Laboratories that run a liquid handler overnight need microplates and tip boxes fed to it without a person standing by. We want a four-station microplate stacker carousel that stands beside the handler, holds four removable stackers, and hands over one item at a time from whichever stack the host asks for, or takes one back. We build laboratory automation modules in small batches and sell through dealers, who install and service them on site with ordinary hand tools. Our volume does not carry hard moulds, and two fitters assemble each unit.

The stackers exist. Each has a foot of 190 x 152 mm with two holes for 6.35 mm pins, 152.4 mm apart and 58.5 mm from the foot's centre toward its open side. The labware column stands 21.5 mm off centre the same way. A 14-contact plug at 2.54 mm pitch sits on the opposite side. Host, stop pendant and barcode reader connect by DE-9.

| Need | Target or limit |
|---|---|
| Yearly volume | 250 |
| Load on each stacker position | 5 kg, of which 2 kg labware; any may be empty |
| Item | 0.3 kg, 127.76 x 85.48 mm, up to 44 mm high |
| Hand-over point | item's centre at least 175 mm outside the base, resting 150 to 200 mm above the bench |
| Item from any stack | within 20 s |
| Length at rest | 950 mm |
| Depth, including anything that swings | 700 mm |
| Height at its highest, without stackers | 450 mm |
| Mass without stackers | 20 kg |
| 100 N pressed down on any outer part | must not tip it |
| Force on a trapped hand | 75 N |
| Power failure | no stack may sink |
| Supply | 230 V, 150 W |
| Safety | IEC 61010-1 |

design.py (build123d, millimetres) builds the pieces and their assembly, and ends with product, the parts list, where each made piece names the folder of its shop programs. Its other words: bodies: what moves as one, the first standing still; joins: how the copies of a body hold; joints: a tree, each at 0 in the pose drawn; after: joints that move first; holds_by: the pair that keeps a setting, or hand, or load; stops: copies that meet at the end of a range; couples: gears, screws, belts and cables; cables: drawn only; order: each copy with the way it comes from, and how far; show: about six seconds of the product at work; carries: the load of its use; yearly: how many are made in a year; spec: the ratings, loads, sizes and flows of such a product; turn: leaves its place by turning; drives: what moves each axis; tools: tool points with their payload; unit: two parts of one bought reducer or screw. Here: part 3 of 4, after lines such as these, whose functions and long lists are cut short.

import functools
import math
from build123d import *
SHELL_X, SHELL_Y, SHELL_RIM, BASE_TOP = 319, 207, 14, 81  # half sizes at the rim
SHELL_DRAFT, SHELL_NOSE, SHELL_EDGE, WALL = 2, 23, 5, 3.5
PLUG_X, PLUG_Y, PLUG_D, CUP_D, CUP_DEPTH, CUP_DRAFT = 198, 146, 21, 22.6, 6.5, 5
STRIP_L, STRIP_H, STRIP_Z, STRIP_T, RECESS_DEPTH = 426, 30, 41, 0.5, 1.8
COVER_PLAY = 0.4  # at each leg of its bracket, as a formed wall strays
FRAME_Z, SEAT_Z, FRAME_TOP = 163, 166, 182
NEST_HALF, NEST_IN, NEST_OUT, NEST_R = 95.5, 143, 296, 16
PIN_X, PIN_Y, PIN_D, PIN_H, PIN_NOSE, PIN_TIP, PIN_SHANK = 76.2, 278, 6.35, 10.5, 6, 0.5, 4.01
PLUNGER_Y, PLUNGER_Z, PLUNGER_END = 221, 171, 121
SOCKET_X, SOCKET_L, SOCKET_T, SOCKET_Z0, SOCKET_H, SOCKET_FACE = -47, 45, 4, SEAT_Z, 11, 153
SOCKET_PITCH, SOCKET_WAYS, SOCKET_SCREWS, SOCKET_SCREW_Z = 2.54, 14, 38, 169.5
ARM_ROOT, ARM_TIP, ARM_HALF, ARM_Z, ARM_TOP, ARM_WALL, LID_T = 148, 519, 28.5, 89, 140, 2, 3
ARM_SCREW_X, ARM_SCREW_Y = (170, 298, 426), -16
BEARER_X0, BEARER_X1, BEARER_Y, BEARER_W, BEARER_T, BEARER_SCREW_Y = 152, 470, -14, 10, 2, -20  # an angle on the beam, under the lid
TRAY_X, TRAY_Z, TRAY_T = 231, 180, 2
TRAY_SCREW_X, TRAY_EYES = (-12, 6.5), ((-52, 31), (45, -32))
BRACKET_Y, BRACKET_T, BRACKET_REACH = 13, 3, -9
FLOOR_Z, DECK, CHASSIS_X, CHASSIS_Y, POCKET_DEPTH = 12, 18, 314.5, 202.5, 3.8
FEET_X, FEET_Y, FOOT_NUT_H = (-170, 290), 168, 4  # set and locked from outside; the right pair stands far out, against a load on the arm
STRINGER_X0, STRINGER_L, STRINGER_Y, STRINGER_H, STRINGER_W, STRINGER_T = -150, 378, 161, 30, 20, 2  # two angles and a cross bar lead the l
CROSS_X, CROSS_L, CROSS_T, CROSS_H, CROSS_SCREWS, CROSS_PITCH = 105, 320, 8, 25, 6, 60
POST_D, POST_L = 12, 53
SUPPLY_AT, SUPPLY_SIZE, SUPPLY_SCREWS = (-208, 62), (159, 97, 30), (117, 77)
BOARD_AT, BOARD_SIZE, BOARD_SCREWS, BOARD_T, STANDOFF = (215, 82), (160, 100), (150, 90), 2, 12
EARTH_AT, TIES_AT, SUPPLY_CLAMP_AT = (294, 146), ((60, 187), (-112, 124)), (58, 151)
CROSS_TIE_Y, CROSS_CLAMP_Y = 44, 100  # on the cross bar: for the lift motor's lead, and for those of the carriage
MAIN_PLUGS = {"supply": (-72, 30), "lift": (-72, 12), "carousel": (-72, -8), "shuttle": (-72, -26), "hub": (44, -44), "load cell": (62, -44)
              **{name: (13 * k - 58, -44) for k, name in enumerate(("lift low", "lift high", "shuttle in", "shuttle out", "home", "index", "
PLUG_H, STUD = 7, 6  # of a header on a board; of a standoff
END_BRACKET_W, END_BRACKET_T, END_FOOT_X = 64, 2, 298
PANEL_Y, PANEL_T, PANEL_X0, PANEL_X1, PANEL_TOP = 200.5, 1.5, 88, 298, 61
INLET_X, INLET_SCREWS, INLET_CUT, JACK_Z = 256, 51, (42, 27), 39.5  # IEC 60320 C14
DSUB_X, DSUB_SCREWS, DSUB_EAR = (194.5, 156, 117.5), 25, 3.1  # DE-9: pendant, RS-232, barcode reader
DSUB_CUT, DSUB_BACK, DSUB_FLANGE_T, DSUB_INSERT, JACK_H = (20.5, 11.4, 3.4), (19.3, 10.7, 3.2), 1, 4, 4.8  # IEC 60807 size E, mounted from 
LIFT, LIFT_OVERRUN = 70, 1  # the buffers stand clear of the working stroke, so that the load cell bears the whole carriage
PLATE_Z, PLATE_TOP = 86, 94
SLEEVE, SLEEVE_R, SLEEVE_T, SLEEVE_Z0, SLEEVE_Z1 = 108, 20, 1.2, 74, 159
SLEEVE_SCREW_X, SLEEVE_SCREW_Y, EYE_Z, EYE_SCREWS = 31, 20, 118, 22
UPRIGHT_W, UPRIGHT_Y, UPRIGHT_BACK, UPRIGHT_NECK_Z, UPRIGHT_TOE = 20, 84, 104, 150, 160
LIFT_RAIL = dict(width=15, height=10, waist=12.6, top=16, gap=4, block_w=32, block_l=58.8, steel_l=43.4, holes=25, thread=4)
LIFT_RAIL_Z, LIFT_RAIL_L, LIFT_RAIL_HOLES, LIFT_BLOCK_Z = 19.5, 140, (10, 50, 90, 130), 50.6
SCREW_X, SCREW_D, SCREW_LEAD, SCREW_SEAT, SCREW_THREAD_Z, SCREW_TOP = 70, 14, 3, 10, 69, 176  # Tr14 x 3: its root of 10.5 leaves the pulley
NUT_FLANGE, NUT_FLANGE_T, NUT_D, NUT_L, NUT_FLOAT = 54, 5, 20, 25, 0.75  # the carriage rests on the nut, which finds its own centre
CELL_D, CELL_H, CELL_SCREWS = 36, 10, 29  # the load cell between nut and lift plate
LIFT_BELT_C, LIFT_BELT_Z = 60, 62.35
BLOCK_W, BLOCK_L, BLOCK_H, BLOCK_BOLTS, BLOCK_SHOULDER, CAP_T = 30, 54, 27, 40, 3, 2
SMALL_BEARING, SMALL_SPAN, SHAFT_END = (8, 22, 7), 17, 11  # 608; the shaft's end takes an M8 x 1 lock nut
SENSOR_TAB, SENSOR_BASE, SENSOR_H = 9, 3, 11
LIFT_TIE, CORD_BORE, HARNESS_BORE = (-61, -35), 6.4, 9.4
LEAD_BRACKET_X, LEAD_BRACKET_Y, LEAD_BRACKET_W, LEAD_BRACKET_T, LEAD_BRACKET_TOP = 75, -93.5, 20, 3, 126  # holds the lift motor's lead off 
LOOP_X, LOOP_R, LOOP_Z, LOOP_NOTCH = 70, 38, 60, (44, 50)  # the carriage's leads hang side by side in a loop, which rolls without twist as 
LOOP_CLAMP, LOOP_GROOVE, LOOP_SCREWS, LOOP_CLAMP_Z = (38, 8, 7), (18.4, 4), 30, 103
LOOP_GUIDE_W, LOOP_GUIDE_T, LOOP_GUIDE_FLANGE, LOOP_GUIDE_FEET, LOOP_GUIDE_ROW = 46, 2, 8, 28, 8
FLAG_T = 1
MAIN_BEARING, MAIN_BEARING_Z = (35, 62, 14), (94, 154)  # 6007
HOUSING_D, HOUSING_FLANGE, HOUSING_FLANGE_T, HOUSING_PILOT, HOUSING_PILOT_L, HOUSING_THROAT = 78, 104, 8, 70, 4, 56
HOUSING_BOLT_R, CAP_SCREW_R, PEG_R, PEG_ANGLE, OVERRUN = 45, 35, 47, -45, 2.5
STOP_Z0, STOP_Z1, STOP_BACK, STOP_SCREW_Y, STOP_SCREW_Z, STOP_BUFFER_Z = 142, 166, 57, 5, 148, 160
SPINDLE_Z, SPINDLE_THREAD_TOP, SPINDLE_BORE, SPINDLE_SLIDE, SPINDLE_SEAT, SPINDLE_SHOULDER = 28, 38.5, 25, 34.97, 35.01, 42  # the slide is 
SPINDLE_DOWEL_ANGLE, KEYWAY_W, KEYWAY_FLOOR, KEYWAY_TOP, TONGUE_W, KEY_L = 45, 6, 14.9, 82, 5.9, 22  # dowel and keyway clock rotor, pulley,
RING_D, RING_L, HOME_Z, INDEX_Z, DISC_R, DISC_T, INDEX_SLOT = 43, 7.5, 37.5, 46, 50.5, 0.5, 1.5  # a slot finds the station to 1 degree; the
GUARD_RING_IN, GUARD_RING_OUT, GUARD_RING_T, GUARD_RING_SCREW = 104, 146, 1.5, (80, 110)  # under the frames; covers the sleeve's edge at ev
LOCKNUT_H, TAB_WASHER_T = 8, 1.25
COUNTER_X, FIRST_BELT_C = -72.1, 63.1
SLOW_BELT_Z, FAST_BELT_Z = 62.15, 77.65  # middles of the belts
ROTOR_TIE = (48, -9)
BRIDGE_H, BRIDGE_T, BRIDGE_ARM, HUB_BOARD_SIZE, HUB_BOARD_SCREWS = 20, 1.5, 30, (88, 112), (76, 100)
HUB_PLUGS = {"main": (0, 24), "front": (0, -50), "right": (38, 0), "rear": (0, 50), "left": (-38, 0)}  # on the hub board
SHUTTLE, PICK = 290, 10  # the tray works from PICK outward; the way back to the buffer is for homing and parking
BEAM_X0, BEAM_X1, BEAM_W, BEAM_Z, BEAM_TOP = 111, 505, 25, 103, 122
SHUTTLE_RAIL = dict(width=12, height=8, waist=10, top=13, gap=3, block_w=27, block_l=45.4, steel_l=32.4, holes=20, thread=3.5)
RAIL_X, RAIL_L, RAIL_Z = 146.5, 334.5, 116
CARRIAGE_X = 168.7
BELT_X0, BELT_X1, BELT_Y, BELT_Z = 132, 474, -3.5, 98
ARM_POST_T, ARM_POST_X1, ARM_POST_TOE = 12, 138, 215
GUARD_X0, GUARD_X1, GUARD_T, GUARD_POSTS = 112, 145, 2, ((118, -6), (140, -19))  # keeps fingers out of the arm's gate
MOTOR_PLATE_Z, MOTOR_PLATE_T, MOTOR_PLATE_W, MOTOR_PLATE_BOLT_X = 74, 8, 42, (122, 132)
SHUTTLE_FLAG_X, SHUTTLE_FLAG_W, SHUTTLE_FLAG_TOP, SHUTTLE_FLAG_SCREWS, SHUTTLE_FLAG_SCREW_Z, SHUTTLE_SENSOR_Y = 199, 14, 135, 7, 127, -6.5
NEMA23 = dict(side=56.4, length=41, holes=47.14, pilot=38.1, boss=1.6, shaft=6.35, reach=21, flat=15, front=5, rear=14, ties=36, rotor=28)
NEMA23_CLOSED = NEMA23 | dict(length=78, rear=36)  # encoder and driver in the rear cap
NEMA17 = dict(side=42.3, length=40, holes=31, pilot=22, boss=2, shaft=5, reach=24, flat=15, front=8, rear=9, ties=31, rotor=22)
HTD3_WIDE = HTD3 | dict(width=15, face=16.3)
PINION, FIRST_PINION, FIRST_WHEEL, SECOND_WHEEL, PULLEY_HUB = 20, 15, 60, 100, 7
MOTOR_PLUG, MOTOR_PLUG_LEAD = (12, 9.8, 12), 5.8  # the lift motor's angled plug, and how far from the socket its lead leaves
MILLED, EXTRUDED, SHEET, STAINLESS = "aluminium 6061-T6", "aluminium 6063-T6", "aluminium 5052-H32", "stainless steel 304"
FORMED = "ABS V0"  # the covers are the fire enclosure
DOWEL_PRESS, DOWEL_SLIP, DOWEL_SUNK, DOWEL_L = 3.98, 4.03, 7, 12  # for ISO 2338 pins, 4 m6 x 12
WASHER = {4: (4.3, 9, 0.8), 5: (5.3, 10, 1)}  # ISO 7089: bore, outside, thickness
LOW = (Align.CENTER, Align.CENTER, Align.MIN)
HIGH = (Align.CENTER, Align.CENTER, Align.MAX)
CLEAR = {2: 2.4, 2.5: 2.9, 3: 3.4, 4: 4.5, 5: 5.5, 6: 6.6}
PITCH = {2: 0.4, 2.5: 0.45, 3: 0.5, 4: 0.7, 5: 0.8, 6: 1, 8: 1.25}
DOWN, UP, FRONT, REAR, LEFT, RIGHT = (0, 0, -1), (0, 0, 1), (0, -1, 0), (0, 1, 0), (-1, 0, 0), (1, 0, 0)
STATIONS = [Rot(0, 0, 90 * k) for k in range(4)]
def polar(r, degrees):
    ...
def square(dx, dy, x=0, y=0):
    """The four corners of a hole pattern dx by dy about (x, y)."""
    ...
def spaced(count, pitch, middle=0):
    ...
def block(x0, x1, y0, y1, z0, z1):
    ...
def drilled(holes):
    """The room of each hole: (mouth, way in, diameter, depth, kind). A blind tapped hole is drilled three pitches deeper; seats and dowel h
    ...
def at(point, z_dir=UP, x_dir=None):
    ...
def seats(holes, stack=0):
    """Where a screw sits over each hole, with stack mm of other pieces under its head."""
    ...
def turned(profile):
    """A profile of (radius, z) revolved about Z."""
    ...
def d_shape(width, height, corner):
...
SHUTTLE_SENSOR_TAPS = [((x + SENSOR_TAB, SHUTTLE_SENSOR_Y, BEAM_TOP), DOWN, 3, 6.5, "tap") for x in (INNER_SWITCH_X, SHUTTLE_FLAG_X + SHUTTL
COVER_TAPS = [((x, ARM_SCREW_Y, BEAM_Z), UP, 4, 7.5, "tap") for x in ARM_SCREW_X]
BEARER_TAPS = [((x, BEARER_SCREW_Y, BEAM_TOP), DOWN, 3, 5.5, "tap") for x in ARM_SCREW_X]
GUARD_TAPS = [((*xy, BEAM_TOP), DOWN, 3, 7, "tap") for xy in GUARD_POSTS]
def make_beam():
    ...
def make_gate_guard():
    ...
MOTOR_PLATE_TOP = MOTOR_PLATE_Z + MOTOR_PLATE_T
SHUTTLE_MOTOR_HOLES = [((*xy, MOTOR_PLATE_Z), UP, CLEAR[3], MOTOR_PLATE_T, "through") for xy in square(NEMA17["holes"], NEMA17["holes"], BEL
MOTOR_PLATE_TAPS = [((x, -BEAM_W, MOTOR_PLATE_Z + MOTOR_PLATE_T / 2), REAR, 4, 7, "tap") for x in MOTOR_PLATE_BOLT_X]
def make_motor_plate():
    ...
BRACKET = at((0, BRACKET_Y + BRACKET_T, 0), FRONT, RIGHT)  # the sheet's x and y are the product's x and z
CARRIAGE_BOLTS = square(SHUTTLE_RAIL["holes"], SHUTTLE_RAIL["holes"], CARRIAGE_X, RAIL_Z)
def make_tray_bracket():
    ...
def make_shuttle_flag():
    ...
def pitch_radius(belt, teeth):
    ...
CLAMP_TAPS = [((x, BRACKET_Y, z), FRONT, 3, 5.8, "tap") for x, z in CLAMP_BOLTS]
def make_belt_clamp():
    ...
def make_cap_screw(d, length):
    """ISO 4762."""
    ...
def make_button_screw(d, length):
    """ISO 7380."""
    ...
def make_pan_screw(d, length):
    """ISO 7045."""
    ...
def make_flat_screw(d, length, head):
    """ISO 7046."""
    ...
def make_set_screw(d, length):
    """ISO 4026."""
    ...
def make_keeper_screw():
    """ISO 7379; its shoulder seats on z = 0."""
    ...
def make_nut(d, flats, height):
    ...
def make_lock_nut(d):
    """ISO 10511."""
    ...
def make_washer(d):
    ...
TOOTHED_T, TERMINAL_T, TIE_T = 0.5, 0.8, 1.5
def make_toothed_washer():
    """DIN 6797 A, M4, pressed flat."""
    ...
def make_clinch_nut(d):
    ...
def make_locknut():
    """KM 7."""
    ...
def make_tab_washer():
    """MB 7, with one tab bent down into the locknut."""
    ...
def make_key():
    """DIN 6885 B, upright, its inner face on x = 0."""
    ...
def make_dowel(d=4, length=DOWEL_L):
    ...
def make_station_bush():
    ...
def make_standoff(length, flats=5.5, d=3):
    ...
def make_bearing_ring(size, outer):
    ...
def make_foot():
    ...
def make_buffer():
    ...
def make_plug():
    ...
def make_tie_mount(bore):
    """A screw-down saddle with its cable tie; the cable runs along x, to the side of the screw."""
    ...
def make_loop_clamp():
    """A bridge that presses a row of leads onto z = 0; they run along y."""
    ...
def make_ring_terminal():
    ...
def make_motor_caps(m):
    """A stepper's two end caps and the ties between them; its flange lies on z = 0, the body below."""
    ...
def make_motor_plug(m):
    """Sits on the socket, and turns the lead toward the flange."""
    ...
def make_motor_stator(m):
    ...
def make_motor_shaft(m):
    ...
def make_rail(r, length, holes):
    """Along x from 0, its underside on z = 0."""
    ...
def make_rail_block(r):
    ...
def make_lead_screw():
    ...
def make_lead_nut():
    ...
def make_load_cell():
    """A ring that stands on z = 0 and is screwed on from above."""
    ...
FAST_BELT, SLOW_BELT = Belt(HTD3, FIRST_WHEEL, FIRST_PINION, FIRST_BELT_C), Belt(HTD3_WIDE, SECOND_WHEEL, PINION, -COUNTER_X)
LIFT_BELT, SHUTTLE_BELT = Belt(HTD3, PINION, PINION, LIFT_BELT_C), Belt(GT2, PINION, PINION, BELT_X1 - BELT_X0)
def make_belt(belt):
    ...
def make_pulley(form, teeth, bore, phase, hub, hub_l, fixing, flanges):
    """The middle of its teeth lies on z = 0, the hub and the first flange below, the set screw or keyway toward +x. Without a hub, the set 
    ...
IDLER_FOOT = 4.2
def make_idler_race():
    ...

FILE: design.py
def make_slot_sensor():
    """Its base lies on z = 0; the flag passes along x; the tab points to +x, and the lead leaves there."""
    with BuildPart() as sensor:
        add(block(-3, SENSOR_TAB + 4, -6, 6, 0, SENSOR_BASE))
        add([block(-3, 3, y, y + 4.5, 0, SENSOR_H) for y in (-6, 1.5)])
        with Locations((SENSOR_TAB, 0)):
            Hole(CLEAR[3] / 2)
    return sensor.part


def make_labware_sensor():
    """Its face lies on z = 0 and looks toward +z."""
    with BuildPart() as sensor:
        Box(32, 14, 12, align=HIGH)
        with GridLocations(EYE_SCREWS, 0, 2, 1):
            Hole(1.5, 6)
        Hole(3.5, 1)
    return sensor.part


def make_supply():
    length, width, height = SUPPLY_SIZE
    with BuildPart() as supply:
        Box(length, width, height, align=LOW)
        add(block(length / 2 - 17, length, -width, width, 6, 2 * height), mode=Mode.SUBTRACT)
        add(block(length / 2 - 15, length / 2 - 2, -34, 34, 6, 19))  # seven screw terminals
        with Locations((length / 2 - 8.5, 0, 19)), GridLocations(0, 9.5, 1, 7):
            Box(14, 8, 10, mode=Mode.SUBTRACT)
        with Locations((-8.5, 0, height)), GridLocations(8, 0, 15, 1):
            Box(4, 76, 2, mode=Mode.SUBTRACT)
        add(drilled([((*xy, 0), UP, 3, 3, "blind") for xy in square(*SUPPLY_SCREWS)]), mode=Mode.SUBTRACT)
    return supply.part


INLET_FLANGE_T, INLET_DEPTH, SWITCH_X = 3, 40, -11.5

def make_inlet():
    """Seats on z = 0 and faces +z; the switch lies toward -x."""
    with BuildPart() as inlet:
        with BuildSketch() as flange:
            Polygon((-22, -15), (22, -15), (31, -2), (31, 2), (22, 15), (-22, 15), (-31, 2), (-31, -2), align=None)
            fillet(flange.vertices(), 3)
        extrude(amount=INLET_FLANGE_T)
        with BuildSketch():
            RectangleRounded(INLET_CUT[0] - 0.4, INLET_CUT[1] - 0.4, 1.5)
        extrude(amount=-INLET_DEPTH)
        with BuildSketch(Plane.XY.offset(INLET_FLANGE_T)):
            Polygon((2.5, -12), (14.5, -12), (18.8, -7.5), (18.8, 7.5), (14.5, 12), (2.5, 12), align=None)
        extrude(amount=-17, mode=Mode.SUBTRACT)
        add([block(x - 2, x + 2, y - 1, y + 1, -15, 0) for x, y in ((8.6, -7), (8.6, 7), (12.6, 0))])
        add(block(SWITCH_X - 8, SWITCH_X + 8, -10.5, 10.5, -4, 4), mode=Mode.SUBTRACT)
        add(drilled([((SWITCH_X, -12, 1), REAR, 2.1, 24, "blind")]), mode=Mode.SUBTRACT)
        with Locations((0, 0, INLET_FLANGE_T)), GridLocations(INLET_SCREWS, 0, 2, 1):
            CounterSinkHole(CLEAR[3] / 2, 2.75, INLET_FLANGE_T, 90)
    return inlet.part


def make_rocker():
    with BuildPart() as rocker:
        with BuildSketch(Plane.XZ):
            Polygon((-7, -2), (7, -2), (7, 2.2), (0, 2.8), (-7, 5), align=None)
        extrude(amount=10.2, both=True)
        Cylinder(1, 23.6, rotation=(90, 0, 0))
    return rocker.part


def make_dsub(pins):
    """DE-9; the face of its flange lies on z = 0."""
    ways = [(2.77 * (k - 2), 1.42) for k in range(5)] + [(2.77 * (k - 1.5), -1.42) for k in range(4)]
    with BuildPart() as dsub:
        with BuildSketch():
            RectangleRounded(30.8, 12.5, 1)
        extrude(amount=-DSUB_FLANGE_T)
        with GridLocations(DSUB_SCREWS, 0, 2, 1):  # threaded inserts
            Cylinder(2.6, DSUB_INSERT, align=HIGH)
            Hole(1.5)
        extrude(d_shape(*DSUB_BACK), amount=9, dir=DOWN)
        extrude(d_shape(17.7, 9.2, 2.9) if pins else d_shape(16.3, 7.9, 2.5), amount=6, dir=UP)
        if pins:
            extrude(d_shape(16.9, 8.4, 2.5), amount=6, dir=UP, mode=Mode.SUBTRACT)
        with Locations(ways):
            Cylinder(0.5, 5.5 if pins else 6, align=LOW, mode=Mode.ADD if pins else Mode.SUBTRACT)
    return dsub.part


SOCKET_WAY_X = [(k - (SOCKET_WAYS - 1) / 2) * SOCKET_PITCH for k in range(SOCKET_WAYS)]


def make_socket():
    """Stands on z = 0, its back on y = 0."""
    with BuildPart() as socket:
        add(block(-SOCKET_L / 2, SOCKET_L / 2, -SOCKET_T, 0, 0, SOCKET_H))
        add(drilled([((x, -SOCKET_T / 2, SOCKET_H), DOWN, 1.6, 4, "blind") for x in SOCKET_WAY_X]), mode=Mode.SUBTRACT)
        with Locations(Plane.XZ.offset(SOCKET_T)), Locations((0, SOCKET_SCREW_Z - SOCKET_Z0)), GridLocations(SOCKET_SCREWS, 0, 2, 1):
            CounterSinkHole(1.1, 1.9, SOCKET_T, 90)
    return socket.part


def make_socket_tails():
    """Twelve sleeved tails that turn back under the socket to its lead."""
    with BuildPart() as tails:
        with Locations([(x, -SOCKET_T / 2, 0) for x in SOCKET_WAY_X[1:-1]]):
            Cylinder(0.8, 3, align=HIGH)
            with Locations((0, 1.5, -2.4)):
                Box(1.2, 3, 1.2)
        add(block(-14.8, 14.8, 0.5, 2, -3, 6))
    return tails.part


PLUNGER_L, PLUNGER_TRAVEL, PLUNGER_SLOT = PLUNGER_END - NEST_HALF - 0.3, 4, 3
PLUNGER_FLATS, PLUNGER_HEXAGON, PLUNGER_WIRE, PLUNGER_BEND, PLUNGER_HANDLE = 6.35, 7, 1.9, 2, 13


def make_plunger_body():
    """Its nose lies on z = 0, the hexagon at the top; the handle rests in a slot toward +x. Pulled and turned, it parks on the end face."""
    neck = PLUNGER_L - PLUNGER_HEXAGON
    with BuildPart() as body:
        add(turned([(0, 0), (2.5, 0), (3, 0.5), (3, neck), (0, neck)]))
        add(Pos(0, 0, neck) * make_nut(2.1, PLUNGER_FLATS, PLUNGER_HEXAGON))
        add(drilled([((0, 0, 0), UP, 3.3, 12, "blind"), ((0, 0, 0), UP, 2.1, PLUNGER_L, "through"),
                     ((0, 0, PLUNGER_L), DOWN, 2 * PLUNGER_BEND + 0.2, PLUNGER_SLOT + PLUNGER_BEND - 0.8, "blind")]), mode=Mode.SUBTRACT)
        add(block(0, 5, -1.05, 1.05, PLUNGER_L - PLUNGER_SLOT, PLUNGER_L), mode=Mode.SUBTRACT)
    return body.part


def make_plunger_pin():
    """Its stem is bent over as the handle."""
    shoulder, handle = 12 - PLUNGER_TRAVEL, PLUNGER_L - PLUNGER_SLOT + 1
    with BuildPart() as pin:
        add(turned([(0, -3), (1.1, -3), (1.6, -2.5), (1.6, shoulder), (0, shoulder)]))
        with BuildLine(Plane.XZ):
            FilletPolyline((0, shoulder), (0, handle), (PLUNGER_HANDLE, handle), radius=PLUNGER_BEND)
        with BuildSketch(Plane.XY.offset(shoulder)):
            Circle(PLUNGER_WIRE / 2)
        sweep()
    return pin.part


# ======== Where the copies sit

def spots(places, z, way=UP):
    return [at((*xy, z), way, RIGHT) for xy in places]


def each(outer, inner):
    return [a * b for a in outer for b in inner]


def heights(*zs):
    return [Pos(0, 0, z) for z in zs]


HALVES, FLIP = STATIONS[::2], Rot(180, 0, 0)
BOARD_Z, HUB_BOARD_Z = DECK + STANDOFF, BRIDGE_TOP + STANDOFF
PEG = polar(PEG_R, PEG_ANGLE)
INLET = at((INLET_X, PANEL_Y, JACK_Z), REAR, LEFT)
DSUBS = [at((x, PANEL_Y - PANEL_T, JACK_Z), REAR, LEFT) for x in DSUB_X]
END_SCREWS = [END_SEATS[i, j].location for i in (1, -1) for j in (-1, 1)]
BLOCKS = [Pos(SCREW_X, 0, DECK), Pos(COUNTER_X, 0, PLATE_TOP)]
SMALL_BEARINGS = each(BLOCKS, heights(BLOCK_SHOULDER, BLOCK_SHOULDER + SMALL_SPAN))
SMALL_SPACERS = each(BLOCKS, heights(BLOCK_SHOULDER + SMALL_BEARING[2]))
LIFT_MOTOR, LARGE_MOTOR = at((SCREW_X, -LIFT_BELT_C, MOTOR_Z), DOWN, LEFT), at((COUNTER_X, FIRST_BELT_C, PLATE_TOP), DOWN, FRONT)
STRINGERS = [Pos(STRINGER_X0, STRINGER_Y, DECK), Pos(STRINGER_X0 + STRINGER_L, -STRINGER_Y, DECK) * HALVES[1]]
SMALL_MOTOR = at((BELT_X0, BELT_Y, MOTOR_PLATE_Z), UP, LEFT)
LIFT_RAILS = each(HALVES, [at((0, UPRIGHT_Y, LIFT_RAIL_Z), FRONT, UP)])
RAIL = at((RAIL_X, 0, RAIL_Z), REAR, RIGHT)
SENSORS = ([at(mouth, -Vector(way), UP) for mouth, way, *_ in LIFT_SENSOR_TAPS] + [at(mouth, UP, RIGHT) for mouth, *_ in SHUTTLE_SENSOR_TAPS]
           + [turn * at(tap[0], FRONT, RIGHT) for turn, tap in zip(HALVES, CHEEK_SENSOR_TAPS)])  # lift low, high; shuttle in, out; index, home
BUFFERS = spots(LIFT_BUFFERS, DECK) + each(HALVES, seats([CHEEK_BUFFER_TAP])) + seats(SHUTTLE_STOP_TAPS + STOP_BUFFER_TAPS)
PLUNGER_TURNS = (0, 180, 120, 180, 0, 180, 180, 240)  # of each handle from upright, as set with thread locker
PLUNGERS = [place * Rot(0, 0, turn) for place, turn in zip(each(STATIONS, [at((i * (PLUNGER_END - PLUNGER_L), -PLUNGER_Y, PLUNGER_Z), (i, 0, 0), UP) for i in (-1, 1)]), PLUNGER_TURNS)]
SOCKETS = each(STATIONS, [Pos(SOCKET_X, -LUG_FACE, SOCKET_Z0)])
EYE = at((PLATE_HALF, 0, EYE_Z), RIGHT, UP)
CHEEK_TIES = [turn * at(CHEEK_TIE_TAP[0], RIGHT, UP) for turn in HALVES]
TIES = (spots(TIES_AT, DECK) + [at((CROSS_X, CROSS_TIE_Y, DECK + CROSS_H), UP, FRONT), at((*LIFT_TIE, PLATE_TOP), UP, FRONT), CHEEK_TIES[1], Pos(*ROTOR_TIE, ROTOR_TOP), CHEEK_TIES[0]]
        + [LEAD_BRACKET * at(mouth, DOWN, REAR) for mouth, *_ in LEAD_BRACKET_TAPS])
HARNESS_CLAMPS = [at((CROSS_X, CROSS_CLAMP_Y, DECK + CROSS_H), UP, FRONT), at((*SUPPLY_CLAMP_AT, DECK), UP, LEFT), at(WAIST_TAP[0], REAR, RIGHT)]
TIE_SEATS = each(TIES + HARNESS_CLAMPS, heights(TIE_T))  # the last screw has a washer, and so ends within the housing's wall
LOOP_CLAMPS = [at((LOOP_X, LOOP_GUIDE_Y, LOOP_CLAMP_Z), FRONT, RIGHT), at((LOOP_X, LOOP_NOTCH[1], PLATE_Z + PLATE_T / 2), REAR, RIGHT)]
LOOP_NUTS = [LOOP_GUIDE * Pos(x, LOOP_CLAMP_Z) * FLIP for x in spaced(2, LOOP_SCREWS)]
EARTH, GUARD_Z = Pos(*EARTH_AT, DECK), BEAM_TOP + BRIDGE_H
CAROUSEL_SLOTS, TENSION_SLOTS = spots(CAROUSEL_MOTOR_BOLTS, PLATE_Z, DOWN), seats(MOTOR_PLATE_TAPS, ARM_POST_T)
COVER_SEATS = spots([(x, ARM_SCREW_Y) for x in ARM_SCREW_X], ARM_Z, DOWN)
BLOCK_SLOTS = each(BLOCKS, [Pos(0, j * BLOCK_BOLTS / 2, BLOCK_H + CAP_T) for j in (-1, 1)])
ON_WASHER = {d: Pos(0, 0, sizes[2]) for d, sizes in WASHER.items()}


class Pulley:
    """A bought pulley as it sits in its belt; heading is that of the belt, and screw that of the set screw. The flanges of one pulley guide a belt, which slides onto the other from the side."""

    def __init__(self, belt, second, centre, heading, teeth, bore, hub, screw=0, hub_up=False, hub_l=PULLEY_HUB, fixing="screw", flanges=2):
        self.sizes = dict(form=belt.form, teeth=teeth, bore=bore, hub=hub, hub_l=hub_l, fixing=fixing, flanges=flanges, phase=(heading + belt.phase(second) - screw) * (-1 if hub_up else 1))
        self.place = at(centre, DOWN if hub_up else UP, (*polar(1, screw), 0))
        self.screw_z, mouth = (-belt.form["face"] / 2 - belt.form["rim"] - hub_l / 2, hub / 2) if hub else (0, round(pitch_radius(belt.form, teeth) - 2))
        self.threads = [dict(male=False, d=3, pitch=PITCH[3], **{"from": [bore / 2, 0, self.screw_z], "to": [mouth, 0, self.screw_z]})] if fixing == "screw" else []

    def set_screw(self, seat, length):
        return self.place * at((seat + length, 0, self.screw_z), RIGHT)


WHEEL_HUB = PLATE_TOP - 2 * RING_L - SLOW_BELT_Z - HTD3_WIDE["face"] / 2
SCREW_PULLEY = Pulley(LIFT_BELT, False, (SCREW_X, 0, LIFT_BELT_Z), -90, PINION, SCREW_SEAT, 16, flanges=1)
LIFT_PULLEY = Pulley(LIFT_BELT, True, (SCREW_X, -LIFT_BELT_C, LIFT_BELT_Z), -90, PINION, NEMA23["shaft"], 16)
SPINDLE_PULLEY = Pulley(SLOW_BELT, False, (0, 0, SLOW_BELT_Z), 180, SECOND_WHEEL, MAIN_BEARING[0], 50, 0, True, WHEEL_HUB, fixing="key", flanges=0)
COUNTER_PINION = Pulley(SLOW_BELT, True, (COUNTER_X, 0, SLOW_BELT_Z), 180, PINION, 8, 16, 180)
COUNTER_WHEEL = Pulley(FAST_BELT, False, (COUNTER_X, 0, FAST_BELT_Z), 90, FIRST_WHEEL, 8, 0, 180, flanges=0)
CAROUSEL_PULLEY = Pulley(FAST_BELT, True, (COUNTER_X, FIRST_BELT_C, FAST_BELT_Z), 90, FIRST_PINION, NEMA23["shaft"], 14, 0, True, 5)
SHUTTLE_PULLEY = Pulley(SHUTTLE_BELT, False, (BELT_X0, BELT_Y, BELT_Z), 0, PINION, NEMA17["shaft"], 13)
IDLER = Pulley(SHUTTLE_BELT, True, (BELT_X1, BELT_Y, BELT_Z), 0, PINION, 7, 0, fixing=None)
SET_SCREWS = [pulley.set_screw(shaft / 2 - FLAT, 4) for pulley, shaft in (
    (SCREW_PULLEY, SCREW_SEAT), (LIFT_PULLEY, NEMA23["shaft"]), (COUNTER_PINION, 2 * COUNTER_R), (COUNTER_WHEEL, 2 * COUNTER_R), (CAROUSEL_PULLEY, NEMA23["shaft"]), (SHUTTLE_PULLEY, NEMA17["shaft"]))]

if __name__ == "__main__":
    frame, pin, post, end_bracket, upright, cheek, sleeve_half = make_frame(), make_locating_pin(), make_post(), make_end_bracket(), make_upright(), make_cheek(), make_sleeve_half()
    bearing_block, block_cap, outer_spacer, inner_spacer, spindle_ring = make_bearing_block(), make_block_cap(), make_outer_spacer(), make_inner_spacer(), make_spindle_ring()
    foot, plug, dowel, buffer, tie_mount, sensor = make_foot(), make_plug(), make_dowel(), make_buffer(), make_tie_mount(CORD_BORE), make_slot_sensor()
    foot_nut, shaft_nut, motor_nut = make_nut(8, 13, FOOT_NUT_H), make_lock_nut(8), make_lock_nut(4)
    small_washer, large_washer, clinch_m3, clinch_m4 = make_washer(4), make_washer(5), make_clinch_nut(3), make_clinch_nut(4)
    standoff, bridge_standoff, jack_screw, dsub_plug = make_standoff(STANDOFF), make_standoff(BRIDGE_H), make_standoff(JACK_H, 4.75), make_dsub(True)
    small_inner, small_outer = make_bearing_ring(SMALL_BEARING, False), make_bearing_ring(SMALL_BEARING, True)
    main_inner, main_outer = make_bearing_ring(MAIN_BEARING, False), make_bearing_ring(MAIN_BEARING, True)
    stringer, keeper_screw, station_bush, cover_standoff = make_stringer(), make_keeper_screw(), make_station_bush(), make_standoff(STANDOFF, 7, 4)
    harness_clamp, loop_clamp = make_tie_mount(HARNESS_BORE), make_loop_clamp()
    lift_rail, lift_block = make_rail(LIFT_RAIL, LIFT_RAIL_L, LIFT_RAIL_HOLES), make_rail_block(LIFT_RAIL)
    socket, tails, plunger_body, plunger_pin = make_socket(), make_socket_tails(), make_plunger_body(), make_plunger_pin()
    assembly = Compound(children=[
        Location() * make_chassis(),  # Chassis-1
        *[p * foot for p in spots(ALL_FEET, 0)],  # Foot
        *[p * foot_nut for p in spots(ALL_FEET, FLOOR_Z, DOWN)],  # Foot nut
        *[p * stringer for p in STRINGERS],  # Stringer
        *[p * make_button_screw(4, 8) for p in spots(STRINGER_BOLTS, DECK + STRINGER_T)],  # Stringer screw
        Pos(CROSS_X, 0, DECK) * make_cross_bar(),  # Cross bar-1
        *[p * make_cap_screw(4, 14) for p in spots(CROSS_BOLTS, FLOOR_Z, DOWN)],  # Cross bar screw
        *[p * post for p in spots(SHELL_POSTS + MOTOR_POSTS, DECK) + spots([PEG], FRAME_TOP - POST_L)],  # Post
        *[p * small_washer for p in CAROUSEL_SLOTS + TENSION_SLOTS + COVER_SEATS + TIE_SEATS[-1:]],  # Small washer
        *[p * make_cap_screw(4, 14) for p in spots(SHELL_POSTS + MOTOR_POSTS, FLOOR_Z, DOWN)],  # Post screw
        *[p * dowel for p in spots(CHASSIS_DOWELS, FLOOR_Z) + spots(FRAME_DOWELS, FRAME_TOP - DOWEL_SUNK) + seats(BEAM_DOWELS, -DOWEL_SUNK) + spots(CHEEK_DOWELS, PLATE_TOP - DOWEL_L) + spots([SPINDLE_DOWEL], FRAME_TOP - DOWEL_SUNK)],  # Dowel
        *[p * buffer for p in BUFFERS],  # Buffer
        *[p * tie_mount for p in TIES],  # Tie mount
        *[p * harness_clamp for p in HARNESS_CLAMPS],  # Harness clamp
        *[p * make_button_screw(4, 6) for p in TIE_SEATS[:-1] + [TIE_SEATS[-1] * ON_WASHER[4]]],  # Tie screw
        LEAD_BRACKET * make_lead_bracket(),  # Lead bracket-1
        LOOP_GUIDE * make_loop_guide(),  # Loop guide-1
        *[p * loop_clamp for p in LOOP_CLAMPS],  # Loop clamp
        *[p * make_cap_screw(3, 12) for p in each(LOOP_CLAMPS, [Pos(x, 0, LOOP_CLAMP[2]) for x in spaced(2, LOOP_SCREWS)])],  # Loop screw
        EARTH * make_ring_terminal(),  # Earth terminal-1
        EARTH * Pos(0, 0, TERMINAL_T) * make_toothed_washer(),  # Earth washer-1
        EARTH * Pos(0, 0, TERMINAL_T + TOOTHED_T) * make_pan_screw(4, 6),  # Earth screw-1
        Pos(*SUPPLY_AT, DECK) * make_supply(),  # Power supply-1
        *[p * make_cap_screw(3, 8) for p in spots(square(*SUPPLY_SCREWS, *SUPPLY_AT), FLOOR_Z, DOWN)],  # Supply screw
        *[p * standoff for p in spots(square(*BOARD_SCREWS, *BOARD_AT), DECK) + spots(square(*HUB_BOARD_SCREWS), BRIDGE_TOP)],  # Standoff
        Pos(*BOARD_AT, BOARD_Z) * make_main_board(),  # Main board-1
        *[p * make_pan_screw(3, 6) for p in spots(square(*BOARD_SCREWS, *BOARD_AT), BOARD_Z + BOARD_T) + spots(square(*HUB_BOARD_SCREWS), HUB_BOARD_Z + BOARD_T)],  # Board screw
        PANEL * make_rear_panel(),  # Rear panel-1
        *[p * make_button_screw(4, 6) for p in spots(PANEL_FEET, DECK + PANEL_T)],  # Panel screw
        INLET * make_inlet(),  # Mains inlet-1
        INLET * Pos(SWITCH_X, 0, 1) * make_rocker(),  # Mains rocker-1
        *[at((x, PANEL_Y + INLET_FLANGE_T, z), REAR) * make_flat_screw(3, 8, 5.5) for x, z in INLET_EARS],  # Inlet screw
        *[p * clinch_m3 for p in [at((x, PANEL_Y - PANEL_T, z), FRONT) for x, z in INLET_EARS] + each(HUB_SCREW_SEATS, [Pos(0, 0, -WALL - COVER_PLAY - BRIDGE_T) * FLIP]) + LOOP_NUTS],  # Small clinch nut
        DSUBS[0] * make_dsub(False),  # Pendant connector-1
        *[p * dsub_plug for p in DSUBS[1:]],  # Serial connector
        *[p * jack_screw for p in each(DSUBS, [Pos(i * DSUB_SCREWS / 2, 0, PANEL_T) for i in (-1, 1)])],  # Jack screw
        *[turn * Pos(END_HINGE_X, 0, DECK) * end_bracket for turn in HALVES],  # End bracket
        *[p * clinch_m4 for p in each(END_SCREWS, [Pos(0, 0, -WALL - END_BRACKET_T) * FLIP])],  # Large clinch nut
        *[p * make_button_screw(4, 8) for p in spots(END_FEET, DECK + END_BRACKET_T) + spots(LEAD_FEET, DECK + LEAD_BRACKET_T) + spots(LOOP_FEET, DECK + LOOP_GUIDE_T)],  # Bracket screw
        Location() * make_front_shell(),  # Front shell-1
        Location() * make_rear_shell(),  # Rear shell-1
        FRONT_WALL.offset(-RECESS_DEPTH).location * make_front_strip(),  # Front strip-1
        *[p * make_button_screw(4, 8) for p in END_SCREWS],  # End screw
        *[p * make_pan_screw(4, 10) for p in spots(SHELL_POSTS, BASE_TOP - CUP_DEPTH)],  # Shell screw
        *[p * plug for p in spots(SHELL_POSTS, BASE_TOP - CUP_DEPTH)],  # Plug
        *[p * bearing_block for p in BLOCKS],  # Bearing block
        *[p * small_inner for p in SMALL_BEARINGS],  # Small inner ring
        *[p * small_outer for p in SMALL_BEARINGS],  # Small outer ring
        *[p * outer_spacer for p in SMALL_SPACERS],  # Outer spacer
        *[p * inner_spacer for p in SMALL_SPACERS],  # Inner spacer
        *[p * block_cap for p in each(BLOCKS, heights(BLOCK_H))],  # Block cap
        *[p * large_washer for p in BLOCK_SLOTS],  # Large washer
        *[p * ON_WASHER[5] * make_cap_screw(5, 35) for p in BLOCK_SLOTS],  # Block screw
        *[p * shaft_nut for p in (BLOCKS[0] * Pos(0, 0, BLOCK_SHOULDER) * FLIP, BLOCKS[1] * Pos(0, 0, BLOCK_H))],  # Shaft nut
        Pos(SCREW_X, 0, 0) * make_lead_screw(),  # Lead screw-1
        Pos(SCREW_X, 0, PLATE_Z - CELL_H - NUT_FLANGE_T) * make_lead_nut(),  # Lead nut-1
        Pos(SCREW_X, 0, PLATE_Z - CELL_H) * make_load_cell(),  # Load cell-1
        *[p * make_cap_screw(3, 12) for p in spots(CELL_BOLTS, PLATE_TOP)],  # Cell screw
        *[p * keeper_screw for p in spots(KEEPERS, PLATE_Z - CELL_H)],  # Keeper screw
        LIFT_MOTOR * make_motor_caps(NEMA23_CLOSED),  # Lift motor case-1
        LIFT_MOTOR * make_motor_stator(NEMA23_CLOSED),  # Lift motor stator-1
        at(LIFT_MOTOR.position, DOWN, RIGHT) * make_motor_shaft(NEMA23_CLOSED),  # Lift motor rotor-1
        LIFT_MOTOR * make_motor_plug(NEMA23_CLOSED),  # Lift motor plug-1
        LARGE_MOTOR * make_motor_caps(NEMA23),  # Large motor case-1
        LARGE_MOTOR * make_motor_stator(NEMA23),  # Large motor stator-1
        at(LARGE_MOTOR.position, DOWN, RIGHT) * make_motor_shaft(NEMA23),  # Large motor rotor-1
        *[p * make_cap_screw(4, 12) for p in spots(MOTOR_POSTS, MOTOR_Z + NEMA23["front"])],  # Lift motor screw
        *[p * make_cap_screw(4, 20) for p in spots(CAROUSEL_MOTOR_BOLTS, PLATE_TOP + NEMA23["front"])],  # Carousel motor screw
        *[p * ON_WASHER[4] * motor_nut for p in CAROUSEL_SLOTS],  # Motor nut
        SCREW_PULLEY.place * make_pulley(**SCREW_PULLEY.sizes),  # Screw pulley-1
        LIFT_PULLEY.place * make_pulley(**LIFT_PULLEY.sizes),  # Lift pulley-1
        SPINDLE_PULLEY.place * make_pulley(**SPINDLE_PULLEY.sizes),  # Spindle pulley-1
        COUNTER_PINION.place * make_pulley(**COUNTER_PINION.sizes),  # Small counter pulley-1
        COUNTER_WHEEL.place * make_pulley(**COUNTER_WHEEL.sizes),  # Large counter pulley-1
        CAROUSEL_PULLEY.place * make_pulley(**CAROUSEL_PULLEY.sizes),  # Carousel pulley-1
        SHUTTLE_PULLEY.place * make_pulley(**SHUTTLE_PULLEY.sizes),  # Shuttle pulley-1
        IDLER.place * make_pulley(**IDLER.sizes),  # Idler pulley-1
        IDLER.place * make_idler_race(),  # Idler race-1
        at((BELT_X1, BELT_Y, BELT_Z - IDLER_FOOT), DOWN) * make_button_screw(3, 16),  # Idler screw-1
        *[p * make_set_screw(3, 4) for p in SET_SCREWS],  # Set screw
        Pos(KEYWAY_FLOOR, 0, INDEX_Z + DISC_T + RING_L) * make_key(),  # Spindle key-1
        Pos(SCREW_X, 0, LIFT_BELT_Z) * Rot(0, 0, -90) * make_belt(LIFT_BELT),  # Lift belt-1
        Pos(0, 0, SLOW_BELT_Z) * Rot(0, 0, 180) * make_belt(SLOW_BELT),  # Second belt-1
        Pos(COUNTER_X, 0, FAST_BELT_Z) * Rot(0, 0, 90) * make_belt(FAST_BELT),  # First belt-1
        Pos(BELT_X0, BELT_Y, BELT_Z) * make_belt(SHUTTLE_BELT),  # Shuttle belt-1
        *[turn * upright for turn in HALVES],  # Upright
        Pos(STATION_SEAT[0]) * make_station_pin(),  # Station pin-1
        *[p * make_cap_screw(6, 16) for p in spots(UPRIGHT_BOLTS + ARM_BOLTS, FLOOR_Z, DOWN)],  # Chassis screw
        *[p * lift_rail for p in LIFT_RAILS],  # Lift rail
        *[p * Pos(LIFT_BLOCK_Z - LIFT_RAIL_Z, 0, 0) * lift_block for p in LIFT_RAILS],  # Lift block

        *[p * make_cap_screw(3, 12) for p in each(HALVES, seats(LIFT_RAIL_TAPS, LIFT_RAIL["height"] - 4.5))],  # Lift rail screw
        *[turn * cheek for turn in HALVES],  # Cheek
        *[p * make_cap_screw(3, 10) for p in each(HALVES, seats(CHEEK_BLOCK_HOLES, -CHEEK_SINK))],  # Cheek screw
        *[p * Pos(-SENSOR_TAB, 0, 0) * sensor for p in SENSORS],  # Slot sensor
        *[p * Pos(0, 0, SENSOR_BASE) * make_button_screw(3, 8) for p in SENSORS],  # Sensor screw
        Location() * make_lift_plate(),  # Lift plate-1
        *[p * make_cap_screw(5, 20) for p in each(HALVES, seats(CHEEK_TAPS, PLATE_T))],  # Plate screw
        at((SLEEVE_SCREW_X, 0, PLATE_Z), DOWN, RIGHT) * make_lift_flag(),  # Lift flag-1
        *[p * make_button_screw(3, 8) for p in spots(LIFT_FLAG_BOLTS, PLATE_Z - FLAG_T, DOWN)],  # Lift flag screw
        *[turn * SLEEVE_PLACE * sleeve_half for turn in HALVES],  # Sleeve half
        *[p * make_button_screw(3, 6) for p in seats(SLEEVE_TAPS, SLEEVE_T)],  # Sleeve screw
        EYE * make_labware_sensor(),  # Labware sensor-1
        *[EYE * Pos(i * EYE_SCREWS / 2, 0, SLEEVE_T) * make_button_screw(3, 6) for i in (-1, 1)],  # Eye screw
        Location() * make_housing(),  # Housing-1
        *[p * make_cap_screw(6, 16) for p in spots(HOUSING_BOLTS, PLATE_TOP + HOUSING_FLANGE_T)],  # Housing screw
        *[p * main_inner for p in heights(*MAIN_BEARING_Z)],  # Main inner ring
        *[p * main_outer for p in heights(*MAIN_BEARING_Z)],  # Main outer ring
        Pos(0, 0, MAIN_BEARING_Z[0] + MAIN_BEARING[2]) * make_bearing_spacer(),  # Bearing spacer-1
        Pos(0, 0, MAIN_BEARING_Z[0] + MAIN_BEARING[2]) * make_spindle_spacer(),  # Spindle spacer-1
        Pos(0, 0, HOUSING_TOP) * make_housing_cap(),  # Housing cap-1
        *[p * make_cap_screw(3, 8) for p in seats(CAP_TAPS, CAP_T)],  # Cap screw
        Location() * make_stop_block(),  # Stop block-1
        *[p * make_cap_screw(4, 25) for p in seats(STOP_TAPS, STOP_BACK - HOUSING_D / 2)],  # Stop block screw
        Location() * make_spindle(),  # Spindle-1
        *[p * spindle_ring for p in heights(PLATE_TOP - RING_L, PLATE_TOP - 2 * RING_L, INDEX_Z + DISC_T, HOME_Z + FLAG_T)],  # Spindle ring
        Pos(0, 0, INDEX_Z) * make_index_disc(),  # Index disc-1
        Pos(0, 0, HOME_Z) * make_home_flag(),  # Home flag-1
        Pos(0, 0, HOME_Z - TAB_WASHER_T) * make_tab_washer(),  # Tab washer-1
        Pos(0, 0, HOME_Z - TAB_WASHER_T - LOCKNUT_H) * make_locknut(),  # Locknut-1
        Pos(COUNTER_X, 0, 0) * make_countershaft(),  # Countershaft-1
        Location() * make_rotor_plate(),  # Rotor plate-1
        *[p * station_bush for p in spots(STATION_BUSHES, FRAME_TOP)],  # Station bush
        *[p * make_cap_screw(5, 16) for p in spots(SPINDLE_BOLTS, ROTOR_TOP)],  # Rotor screw
        Pos(*PEG, ROTOR_TOP) * make_cap_screw(4, 16),  # Stop post screw-1
        *[turn * frame for turn in STATIONS],  # Frame
        *[p * make_cap_screw(5, 16) for p in spots(FRAME_BOLTS, ROTOR_TOP)],  # Frame screw
        at((0, 0, FRAME_Z), DOWN, RIGHT) * make_guard_ring(),  # Guard ring-1
        *[p * make_flat_screw(2.5, 6, SINK) for p in spots(GUARD_RING_BOLTS, FRAME_Z - GUARD_RING_T, DOWN)],  # Ring screw
        *[p * pin for p in each(STATIONS, [Pos(i * PIN_X, -PIN_Y, SEAT_Z) for i in (-1, 1)])],  # Locating pin
        *[p * plunger_body for p in PLUNGERS],  # Plunger body
        *[p * plunger_pin for p in PLUNGERS],  # Plunger pin
        *[p * socket for p in SOCKETS],  # Stacker socket
        *[p * tails for p in SOCKETS],  # Socket tails
        *[p * make_flat_screw(2, 8, 3.8) for p in each(STATIONS, seats(FRAME_SIDE_HOLES[2:4], SOCKET_T))],  # Socket screw
        *[p * bridge_standoff for p in spots(square(*HUB_BOARD_SCREWS), ROTOR_TOP) + seats(GUARD_TAPS)],  # Long standoff
        at((0, 0, BRIDGE_TOP), DOWN, RIGHT) * make_cover_bracket(),  # Cover bracket-1
        Pos(0, 0, HUB_BOARD_Z) * make_hub_board(),  # Hub board-1
        Location() * make_hub_cover(),  # Hub cover-1
        *[p * make_pan_screw(3, 8) for p in HUB_SCREW_SEATS],  # Hub screw
        Location() * make_arm_post(),  # Arm post-1
        Location() * make_beam(),  # Beam-1
        *[p * make_cap_screw(4, 20) for p in seats(BEAM_TAPS, ARM_POST_T)],  # Beam screw
        Location() * make_motor_plate(),  # Motor plate-1
        *[p * ON_WASHER[4] * make_cap_screw(4, 18) for p in TENSION_SLOTS],  # Tension screw
        SMALL_MOTOR * make_motor_caps(NEMA17),  # Small motor case-1
        SMALL_MOTOR * make_motor_stator(NEMA17),  # Small motor stator-1
        Pos(BELT_X0, BELT_Y, MOTOR_PLATE_Z) * make_motor_shaft(NEMA17),  # Small motor rotor-1
        *[p * make_cap_screw(3, 12) for p in spots([hole[0][:2] for hole in SHUTTLE_MOTOR_HOLES], MOTOR_PLATE_TOP)],  # Shuttle motor screw
        RAIL * make_rail(SHUTTLE_RAIL, RAIL_L, RAIL_HOLE_X),  # Shuttle rail-1
        RAIL * Pos(CARRIAGE_X - RAIL_X, 0, 0) * make_rail_block(SHUTTLE_RAIL),  # Shuttle block-1
        *[p * make_cap_screw(3, 8) for p in seats(RAIL_TAPS, SHUTTLE_RAIL["height"] - 4.5)],  # Shuttle rail screw
        BRACKET * make_tray_bracket(),  # Tray bracket-1
        *[at((x, BRACKET_Y + BRACKET_T, z), REAR) * make_cap_screw(3, 6) for x, z in CARRIAGE_BOLTS],  # Carriage screw
        Location() * make_belt_clamp(),  # Belt clamp-1
        *[p * make_cap_screw(3, 8) for p in seats(CLAMP_TAPS, BRACKET_T)],  # Clamp screw
        at((SHUTTLE_FLAG_X, 0, SHUTTLE_FLAG_TOP), DOWN, RIGHT) * make_shuttle_flag(),  # Shuttle flag-1
        *[at((SHUTTLE_FLAG_X + i * SHUTTLE_FLAG_SCREWS / 2, BRACKET_Y - FLAG_T, SHUTTLE_FLAG_SCREW_Z), FRONT) * make_button_screw(3, 5) for i in (-1, 1)],  # Shuttle flag screw
        Pos(TRAY_X, 0, TRAY_Z - TRAY_T) * make_tray(),  # Tray-1
        *[Pos(TRAY_X + x, 0, TRAY_Z) * make_flat_screw(2.5, 5, SINK) for x in TRAY_SCREW_X],  # Tray screw
        Pos(0, 0, GUARD_Z) * make_gate_guard(),  # Gate guard-1
        *[p * make_button_screw(3, 6) for p in spots(GUARD_POSTS, GUARD_Z + GUARD_T)],  # Guard screw
        Pos(BEARER_X1, BEARER_Y, BEAM_TOP) * HALVES[1] * make_lid_bearer(),  # Lid bearer-1
        *[p * make_button_screw(3, 6) for p in seats(BEARER_TAPS, BEARER_T)],  # Bearer screw
        *[at(mouth, DOWN, RIGHT) * cover_standoff for mouth, *_ in COVER_TAPS],  # Cover standoff
        TROUGH * make_arm_trough(),  # Arm trough-1
        Location() * make_arm_lid(),  # Arm lid-1
        *[p * ON_WASHER[4] * make_button_screw(4, 8) for p in COVER_SEATS],  # Arm cover screw
    ])


# ======== The product

def copies(name, first, last=0):
    """copies("Post", 3) is Post-1 to Post-3; copies("Post", 5, 8) is Post-5 to Post-8."""
    return [f"{name}-{k}" for k in (range(first, last + 1) if last else range(1, first + 1))]


def one(*names):
    return [f"{name}-1" for name in names]


def made(name, material, finish, **more):
    return {name: dict(folder=name.lower().replace(" ", "_"), material=material, finish=finish, **more)}


def unit(name, material, finish, grams, *threads):
    return dict(bought=name, material=material, finish=finish, grams=grams, **({"threads": list(threads)} if threads else {}))


def thread(male, d, start, end, pitch=0):
    return {"male": male, "d": d, "pitch": pitch or PITCH[d], "from": list(start), "to": list(end)}


def axial(male, d, z0, z1, xy=(0, 0), pitch=0):
    return thread(male, d, (*xy, z0), (*xy, z1), pitch)


def pulley_unit(pulley, grams):
    s = pulley.sizes
    return unit(f"timing pulley {s['teeth']} teeth, {s['form']['pitch']} mm pitch, {s['form']['width']} wide, bore {s['bore']}{' with keyway' * (s['fixing'] == 'key')}, {('no flanges', 'one flange', 'two flanges')[s['flanges']]}", "aluminium", "aluminium", grams, *pulley.threads)


def belt_unit(belt, grams, finish="black rubber", kind="endless"):
    return unit(f"timing belt round-tooth {belt.form['pitch']} mm, {belt.form['width']} wide, {kind}, {belt.teeth} teeth", "rubber", finish, grams)


def block_threads(r):
    return [axial(False, 3, r["top"], r["top"] - r["thread"], xy) for xy in square(r["holes"], r["holes"])]


def standoff_unit(name, length, grams, d=3):
    return unit(name, "brass", "nickel", grams, axial(True, d, 0, -STUD), axial(False, d, length, length - min(8, length - 1)))


def put(names, way=UP, travel=30, **more):
    return {"put": [names] if isinstance(names, str) else names, "from": [round(c, 4) for c in way], "travel": travel, **more}


def outward(names, places, travel=30):
    """Each copy comes in along its own axis."""
    return [put(name, tuple(place.z_axis.direction), travel) for name, place in zip(names, places)]


def wound(name):
    return {"put": [name], "in_place": "wound"}  # an endless belt is hung on its flanged pulley and slid onto the plain one, the open one is threaded round both; then it is tensioned


def group(name, steps, way=UP, travel=60, **more):
    return [{"group": name, "steps": steps}, put("@" + name, way, travel, **more)]


def bearing(size, k):
    return [f"{size} inner ring-{k}", f"{size} outer ring-{k}"]


def motor(kind):
    return [f"{kind} motor {part}-1" for part in ("case", "stator", "rotor")]


def block_steps(k):
    return [put(f"Bearing block-{k}"), put(bearing("Small", 2 * k - 1)), put(f"Outer spacer-{k}"), put(f"Inner spacer-{k}"), put(bearing("Small", 2 * k))]


def guide_steps(k, way):
    """An upright with its rail, block and cheek; way points to the hub."""
    lift_block, back = f"Lift block-{k}", tuple(-c for c in way)
    return group(f"guide {k}", [
        put(f"Upright-{k}"), *[put("Station pin-1")] * (k == 1), put([f"Lift rail-{k}", lift_block], way), put(copies("Lift rail screw", 4 * k - 1, 4 * k), way),
        put(copies("Lift rail screw", 4 * k - 3, 4 * k - 2), way, aside={lift_block: [0, 0, LIFT]}), put(f"Cheek-{k}", way), put(copies("Cheek screw", 4 * k - 3, 4 * k), way), put(f"Buffer-{k + 2}"),
        put(f"Slot sensor-{k + 4}", way), put(f"Sensor screw-{k + 4}", way)] + (
        [put(copies("Slot sensor", 2) + ["Tie mount-7"], RIGHT), put(copies("Sensor screw", 2) + ["Tie screw-7"], RIGHT)] if k == 1 else [put("Tie mount-5", LEFT), put("Tie screw-5", LEFT)]), back, 90)


def frame_steps(k):
    out, pair = tuple((STATIONS[k - 1] * Pos(FRONT)).position), (2 * k - 1, 2 * k)
    return group(f"station {k}", [
        put(f"Frame-{k}"), put(copies("Locating pin", *pair)), put(copies("Dowel", 2 * k + 5, 2 * k + 6)),
        put([f"Stacker socket-{k}", f"Socket tails-{k}"]), put(copies("Socket screw", *pair), out, 20),
        *[put([f"Plunger body-{n}", f"Plunger pin-{n}"], tuple(PLUNGERS[n - 1].z_axis.direction)) for n in pair]], DOWN, 40)


def lead(d, finish, *runs):
    """A cable; each run is a body and the points of the cable on it. At each point it heads along the arc through that point and its neighbours."""
    points = [(body, Vector(point)) for body, *places in runs for point in places]
    chords = [(b - a) / (b - a).length ** 2 for (_, a), (_, b) in zip(points, points[1:])]
    ways = [(a + b).normalized() for a, b in zip(chords[:1] + chords, chords + chords[-1:])]
    return {"d": d, "finish": finish, "through": [[body, [round(c, 2) for c in point], [round(c, 3) for c in way]] for (body, point), way in zip(points, ways)]}


def main_plug(name, rise=8):
    """The last two points of a lead that comes down into the main board."""
    x, y = (a + b for a, b in zip(BOARD_AT, MAIN_PLUGS[name]))
    return (x, y, BOARD_Z + BOARD_T + PLUG_H + rise), (x, y, BOARD_Z + BOARD_T + 1)


def hub_plug(name, rise=8):
    return (*HUB_PLUGS[name], HUB_BOARD_Z + BOARD_T + PLUG_H + rise), (*HUB_PLUGS[name], HUB_BOARD_Z + BOARD_T + 1)


def socket_lead(turn, name):
    """Twelve wires in a sleeve: along the channel under the frame, and up through its pocket and the rotor plate's notch."""
    route = [(SOCKET_X, -147, SEAT_Z), (SOCKET_X, -135, SEAT_Z), (SOCKET_X, -123, 171), (SOCKET_X, -117, 184), (-43, -113, 210), (-31, -102, 244), (-14, -82, 263)]
    x, y = HUB_PLUGS[name]
    over = Vector(x, y, 263) + (turn * Pos(-2, -10)).position
    return lead(5, "grey rubber", ("rotor", *[tuple((turn * Pos(point)).position) for point in route], tuple(over), *hub_plug(name, 9)))


def held(place, bore, out=0, up=0):
    """The two points of a lead in a tie or clamp; out and up place it in a bundle."""
    height, aside = tie_sizes(bore)
    return [tuple((place * Pos(x, aside + out, height + up)).position) for x in (-6, 6)]


def tied(k):
    return held(TIES[k - 1], CORD_BORE)


def clamped(k, out, up):
    return held(HARNESS_CLAMPS[k - 1], HARNESS_BORE, out, up)


def beside(points, aside):
    return [tuple(Vector(point) + Vector(aside)) for point in points]


def looped(d, finish, aside, out, up, before, after, *first):
    """A lead from the carriage to the main board. It hangs from the clamp on the lift plate, rises to that on the loop guide, and arches over to the cross bar.
    aside places it in the row of six, out and up in their bundle."""
    x, hanging, rising, arch = LOOP_X + aside, LOOP_Y - LOOP_R, LOOP_Y + LOOP_R, LOOP_CLAMP[0] / 2 + 3
    bend = [(x, LOOP_Y + y, LOOP_Z + z) for y, z in (polar(LOOP_R, angle) for angle in range(180, 361, 15))]
    over = [(LOOP_X + arch + dx, rising, LOOP_CLAMP_Z + 6 + dz) for dx, dz in (polar(arch - aside, angle) for angle in range(180, -1, -30))]
    mouth, tail = clamped(1, out, up)
    reach = rising - mouth[1]
    down = [(mouth[0], mouth[1] + dy, mouth[2] + reach + dz) for dy, dz in (polar(reach, angle) for angle in (0, -45))]
    return lead(d, finish, *first, ("carriage", *before, *[(x, hanging, z) for z in (PLATE_TOP + 1, PLATE_TOP - 3, PLATE_Z - 2)]),
                ("base", (x, hanging, LOOP_Z + 2), *bend, *[(x, rising, z) for z in (LOOP_Z + 2, LOOP_CLAMP_Z - 6, LOOP_CLAMP_Z + 2)], *over, (over[-1][0], rising, LOOP_CLAMP_Z), *down, mouth, tail, *after))


LIFT_LEAD = (LIFT_MOTOR * Pos(0, -NEMA23["side"] / 2 - 4 - MOTOR_PLUG_LEAD, 2 - NEMA23_CLOSED["length"] + MOTOR_PLUG[2])).position
UP_THE_WINDOW = [(-30.5, -54.5, 62), (-40, -62.5, 79), (-48, -60, 87.5), (-52.5, -51.5, 94)]
ROUND_THE_HOUSING = [(-54, -9, 102), (-51, 8, 108), (-37, 27, 112), (-19, 38, 112)]

COVER, BLACK, BARE = "#e4e1d8 plastic", "black anodised", "aluminium"
LARGE_MOTOR_NAME, SMALL_MOTOR_NAME = "NEMA 23 stepper motor 56 x 41, 0.55 N m, 2 A a phase", "NEMA 17 stepper motor 42 x 40, 0.42 N m, 1.7 A a phase"
LIFT_MOTOR_NAME = "NEMA 23 closed-loop stepper motor 56 x 78 with built-in encoder and driver and an angled plug, 24 V 3 A, 1.2 N m, 4.2 A a phase"
LIFT_GUIDE, SHUTTLE_GUIDE = "profile rail and carriage miniature 15, long, 140 long, 6.37 kN", "profile rail and carriage miniature 12, long, 334.5 long, 3.72 kN"
LEAD_SCREW, MAINS_INLET = "lead screw Tr14 x 3 with machined end and flanged bronze nut", "IEC C14 inlet module 250 V 4 A with two-pole switch, fuses and filter"
PLUNGER, SOCKET, IDLER_NAME = "spring plunger M6 with L handle, lock-out type, 4 mm travel", "socket strip 14 ways 2.54 with mounting ears, 3 A", "idler pulley 20 teeth, 2 mm pitch, with ball bearings, bore 3"
# Screws in metal, set screws and the plunger bodies go in with medium thread locker; those that hold covers and boards go in dry.
# The supply takes no more than 2 mm of its screws.
SCREWS = {
    "ISO4762 M3x6": ["Carriage screw"], "ISO4762 M3x8": ["Supply screw", "Cap screw", "Shuttle rail screw", "Clamp screw"], "ISO4762 M3x10": ["Cheek screw"],
    "ISO4762 M3x12": ["Cell screw", "Loop screw", "Lift rail screw", "Shuttle motor screw"], "ISO4762 M4x12": ["Lift motor screw"], "ISO4762 M4x14": ["Post screw", "Cross bar screw"], "ISO4762 M4x16": ["Stop post screw"],
    "ISO4762 M4x18": ["Tension screw"], "ISO4762 M4x20": ["Carousel motor screw", "Beam screw"], "ISO4762 M4x25": ["Stop block screw"], "ISO4762 M5x16": ["Rotor screw", "Frame screw"], "ISO4762 M5x20": ["Plate screw"],
    "ISO4762 M5x35": ["Block screw"], "ISO4762 M6x16": ["Chassis screw", "Housing screw"], "ISO7380 M3x5": ["Shuttle flag screw"], "ISO7380 M3x6": ["Sleeve screw", "Eye screw", "Guard screw", "Bearer screw"],
    "ISO7380 M3x8": ["Lift flag screw", "Sensor screw"], "ISO7380 M3x16": ["Idler screw"], "ISO7380 M4x6": ["Tie screw", "Panel screw"], "ISO7380 M4x8": ["Bracket screw", "End screw", "Stringer screw", "Arm cover screw"], "ISO7045 M3x6": ["Board screw"],
    "ISO7045 M3x8": ["Hub screw"], "ISO7045 M4x6": ["Earth screw"], "ISO7045 M4x10": ["Shell screw"], "ISO4026 M3x4": ["Set screw"],
    "ISO4035 M8": ["Foot nut"], "ISO10511 M4": ["Motor nut"], "ISO10511 M8x1": ["Shaft nut"], "ISO7089 M4": ["Small washer"], "ISO7089 M5": ["Large washer"],
    "ISO2338 4x12": ["Dowel"], "CLINCH M3": ["Small clinch nut"], "CLINCH M4": ["Large clinch nut"], "BEARING 608": ["Small inner ring", "Small outer ring"]}
DSUB_THREADS = [axial(False, 3, 0, -DSUB_INSERT, (x, 0)) for x in spaced(2, DSUB_SCREWS)]
PLUNGER_NAMES = [f"plunger {k}" for k in range(1, 9)]
TERMINAL_X = SUPPLY_AT[0] + SUPPLY_SIZE[0] / 2 - 8.5
RAISED = {"shuttle": PICK, "lift": LIFT}

product = {
    "name": "Four-station microplate stacker carousel",
    "yearly": 250,
    "pieces": {
        **{k: v for name in ("Front shell", "Rear shell", "Hub cover", "Arm trough", "Arm lid") for k, v in made(name, FORMED, COVER).items()},
        **made("Front strip", "PC", "#6f7176 plastic"), **made("Main board", "FR4", "green"), **made("Hub board", "FR4", "green"),
        **{k: v for name in ("Frame", "Rotor plate", "Beam") for k, v in made(name, MILLED, BLACK).items()},
        **{k: v for name in ("Tray", "Tray bracket", "Sleeve half", "Gate guard", "Guard ring") for k, v in made(name, SHEET, BLACK).items()},
        **{k: v for name in ("Chassis", "Post", "Upright", "Cheek", "Lift plate", "Bearing block", "Outer spacer", "Housing", "Bearing spacer", "Spindle spacer", "Spindle ring", "Arm post", "Motor plate", "Belt clamp",
                              "Stop block", "Cross bar") for k, v in made(name, MILLED, BARE).items()},
        **made("Stringer", EXTRUDED, BARE), **made("Lid bearer", EXTRUDED, BARE),
        **{k: v for name in ("End bracket", "Rear panel", "Cover bracket", "Block cap", "Housing cap", "Lead bracket", "Loop guide") for k, v in made(name, SHEET, BARE).items()},
        **{k: v for name in ("Lift flag", "Shuttle flag", "Index disc", "Home flag") for k, v in made(name, STAINLESS, "stainless steel").items()},
        **{k: v for name in ("Locating pin", "Station pin", "Inner spacer") for k, v in made(name, "stainless steel 303", "stainless steel").items()},
        **made("Spindle", MILLED, BARE, threads=[axial(True, MAIN_BEARING[0], SPINDLE_Z, SPINDLE_THREAD_TOP, pitch=1.5)]),
        **made("Countershaft", "stainless steel 303", "stainless steel", threads=[axial(True, 8, COUNTER_TOP, COUNTER_NUT_Z - 1, pitch=1)]),
        **{name: {"bought": size} for size, names in SCREWS.items() for name in names},
        "Inlet screw": unit("countersunk screw ISO 7046 M3 x 8", "steel", "zinc steel", 0.5, axial(True, 3, -1.25, -8)),
        "Tray screw": unit("countersunk screw ISO 7046 M2.5 x 5", "stainless steel", "stainless steel", 0.3, axial(True, 2.5, -1.1, -5)),
        "Ring screw": unit("countersunk screw ISO 7046 M2.5 x 6", "stainless steel", "stainless steel", 0.3, axial(True, 2.5, -1.1, -6)),
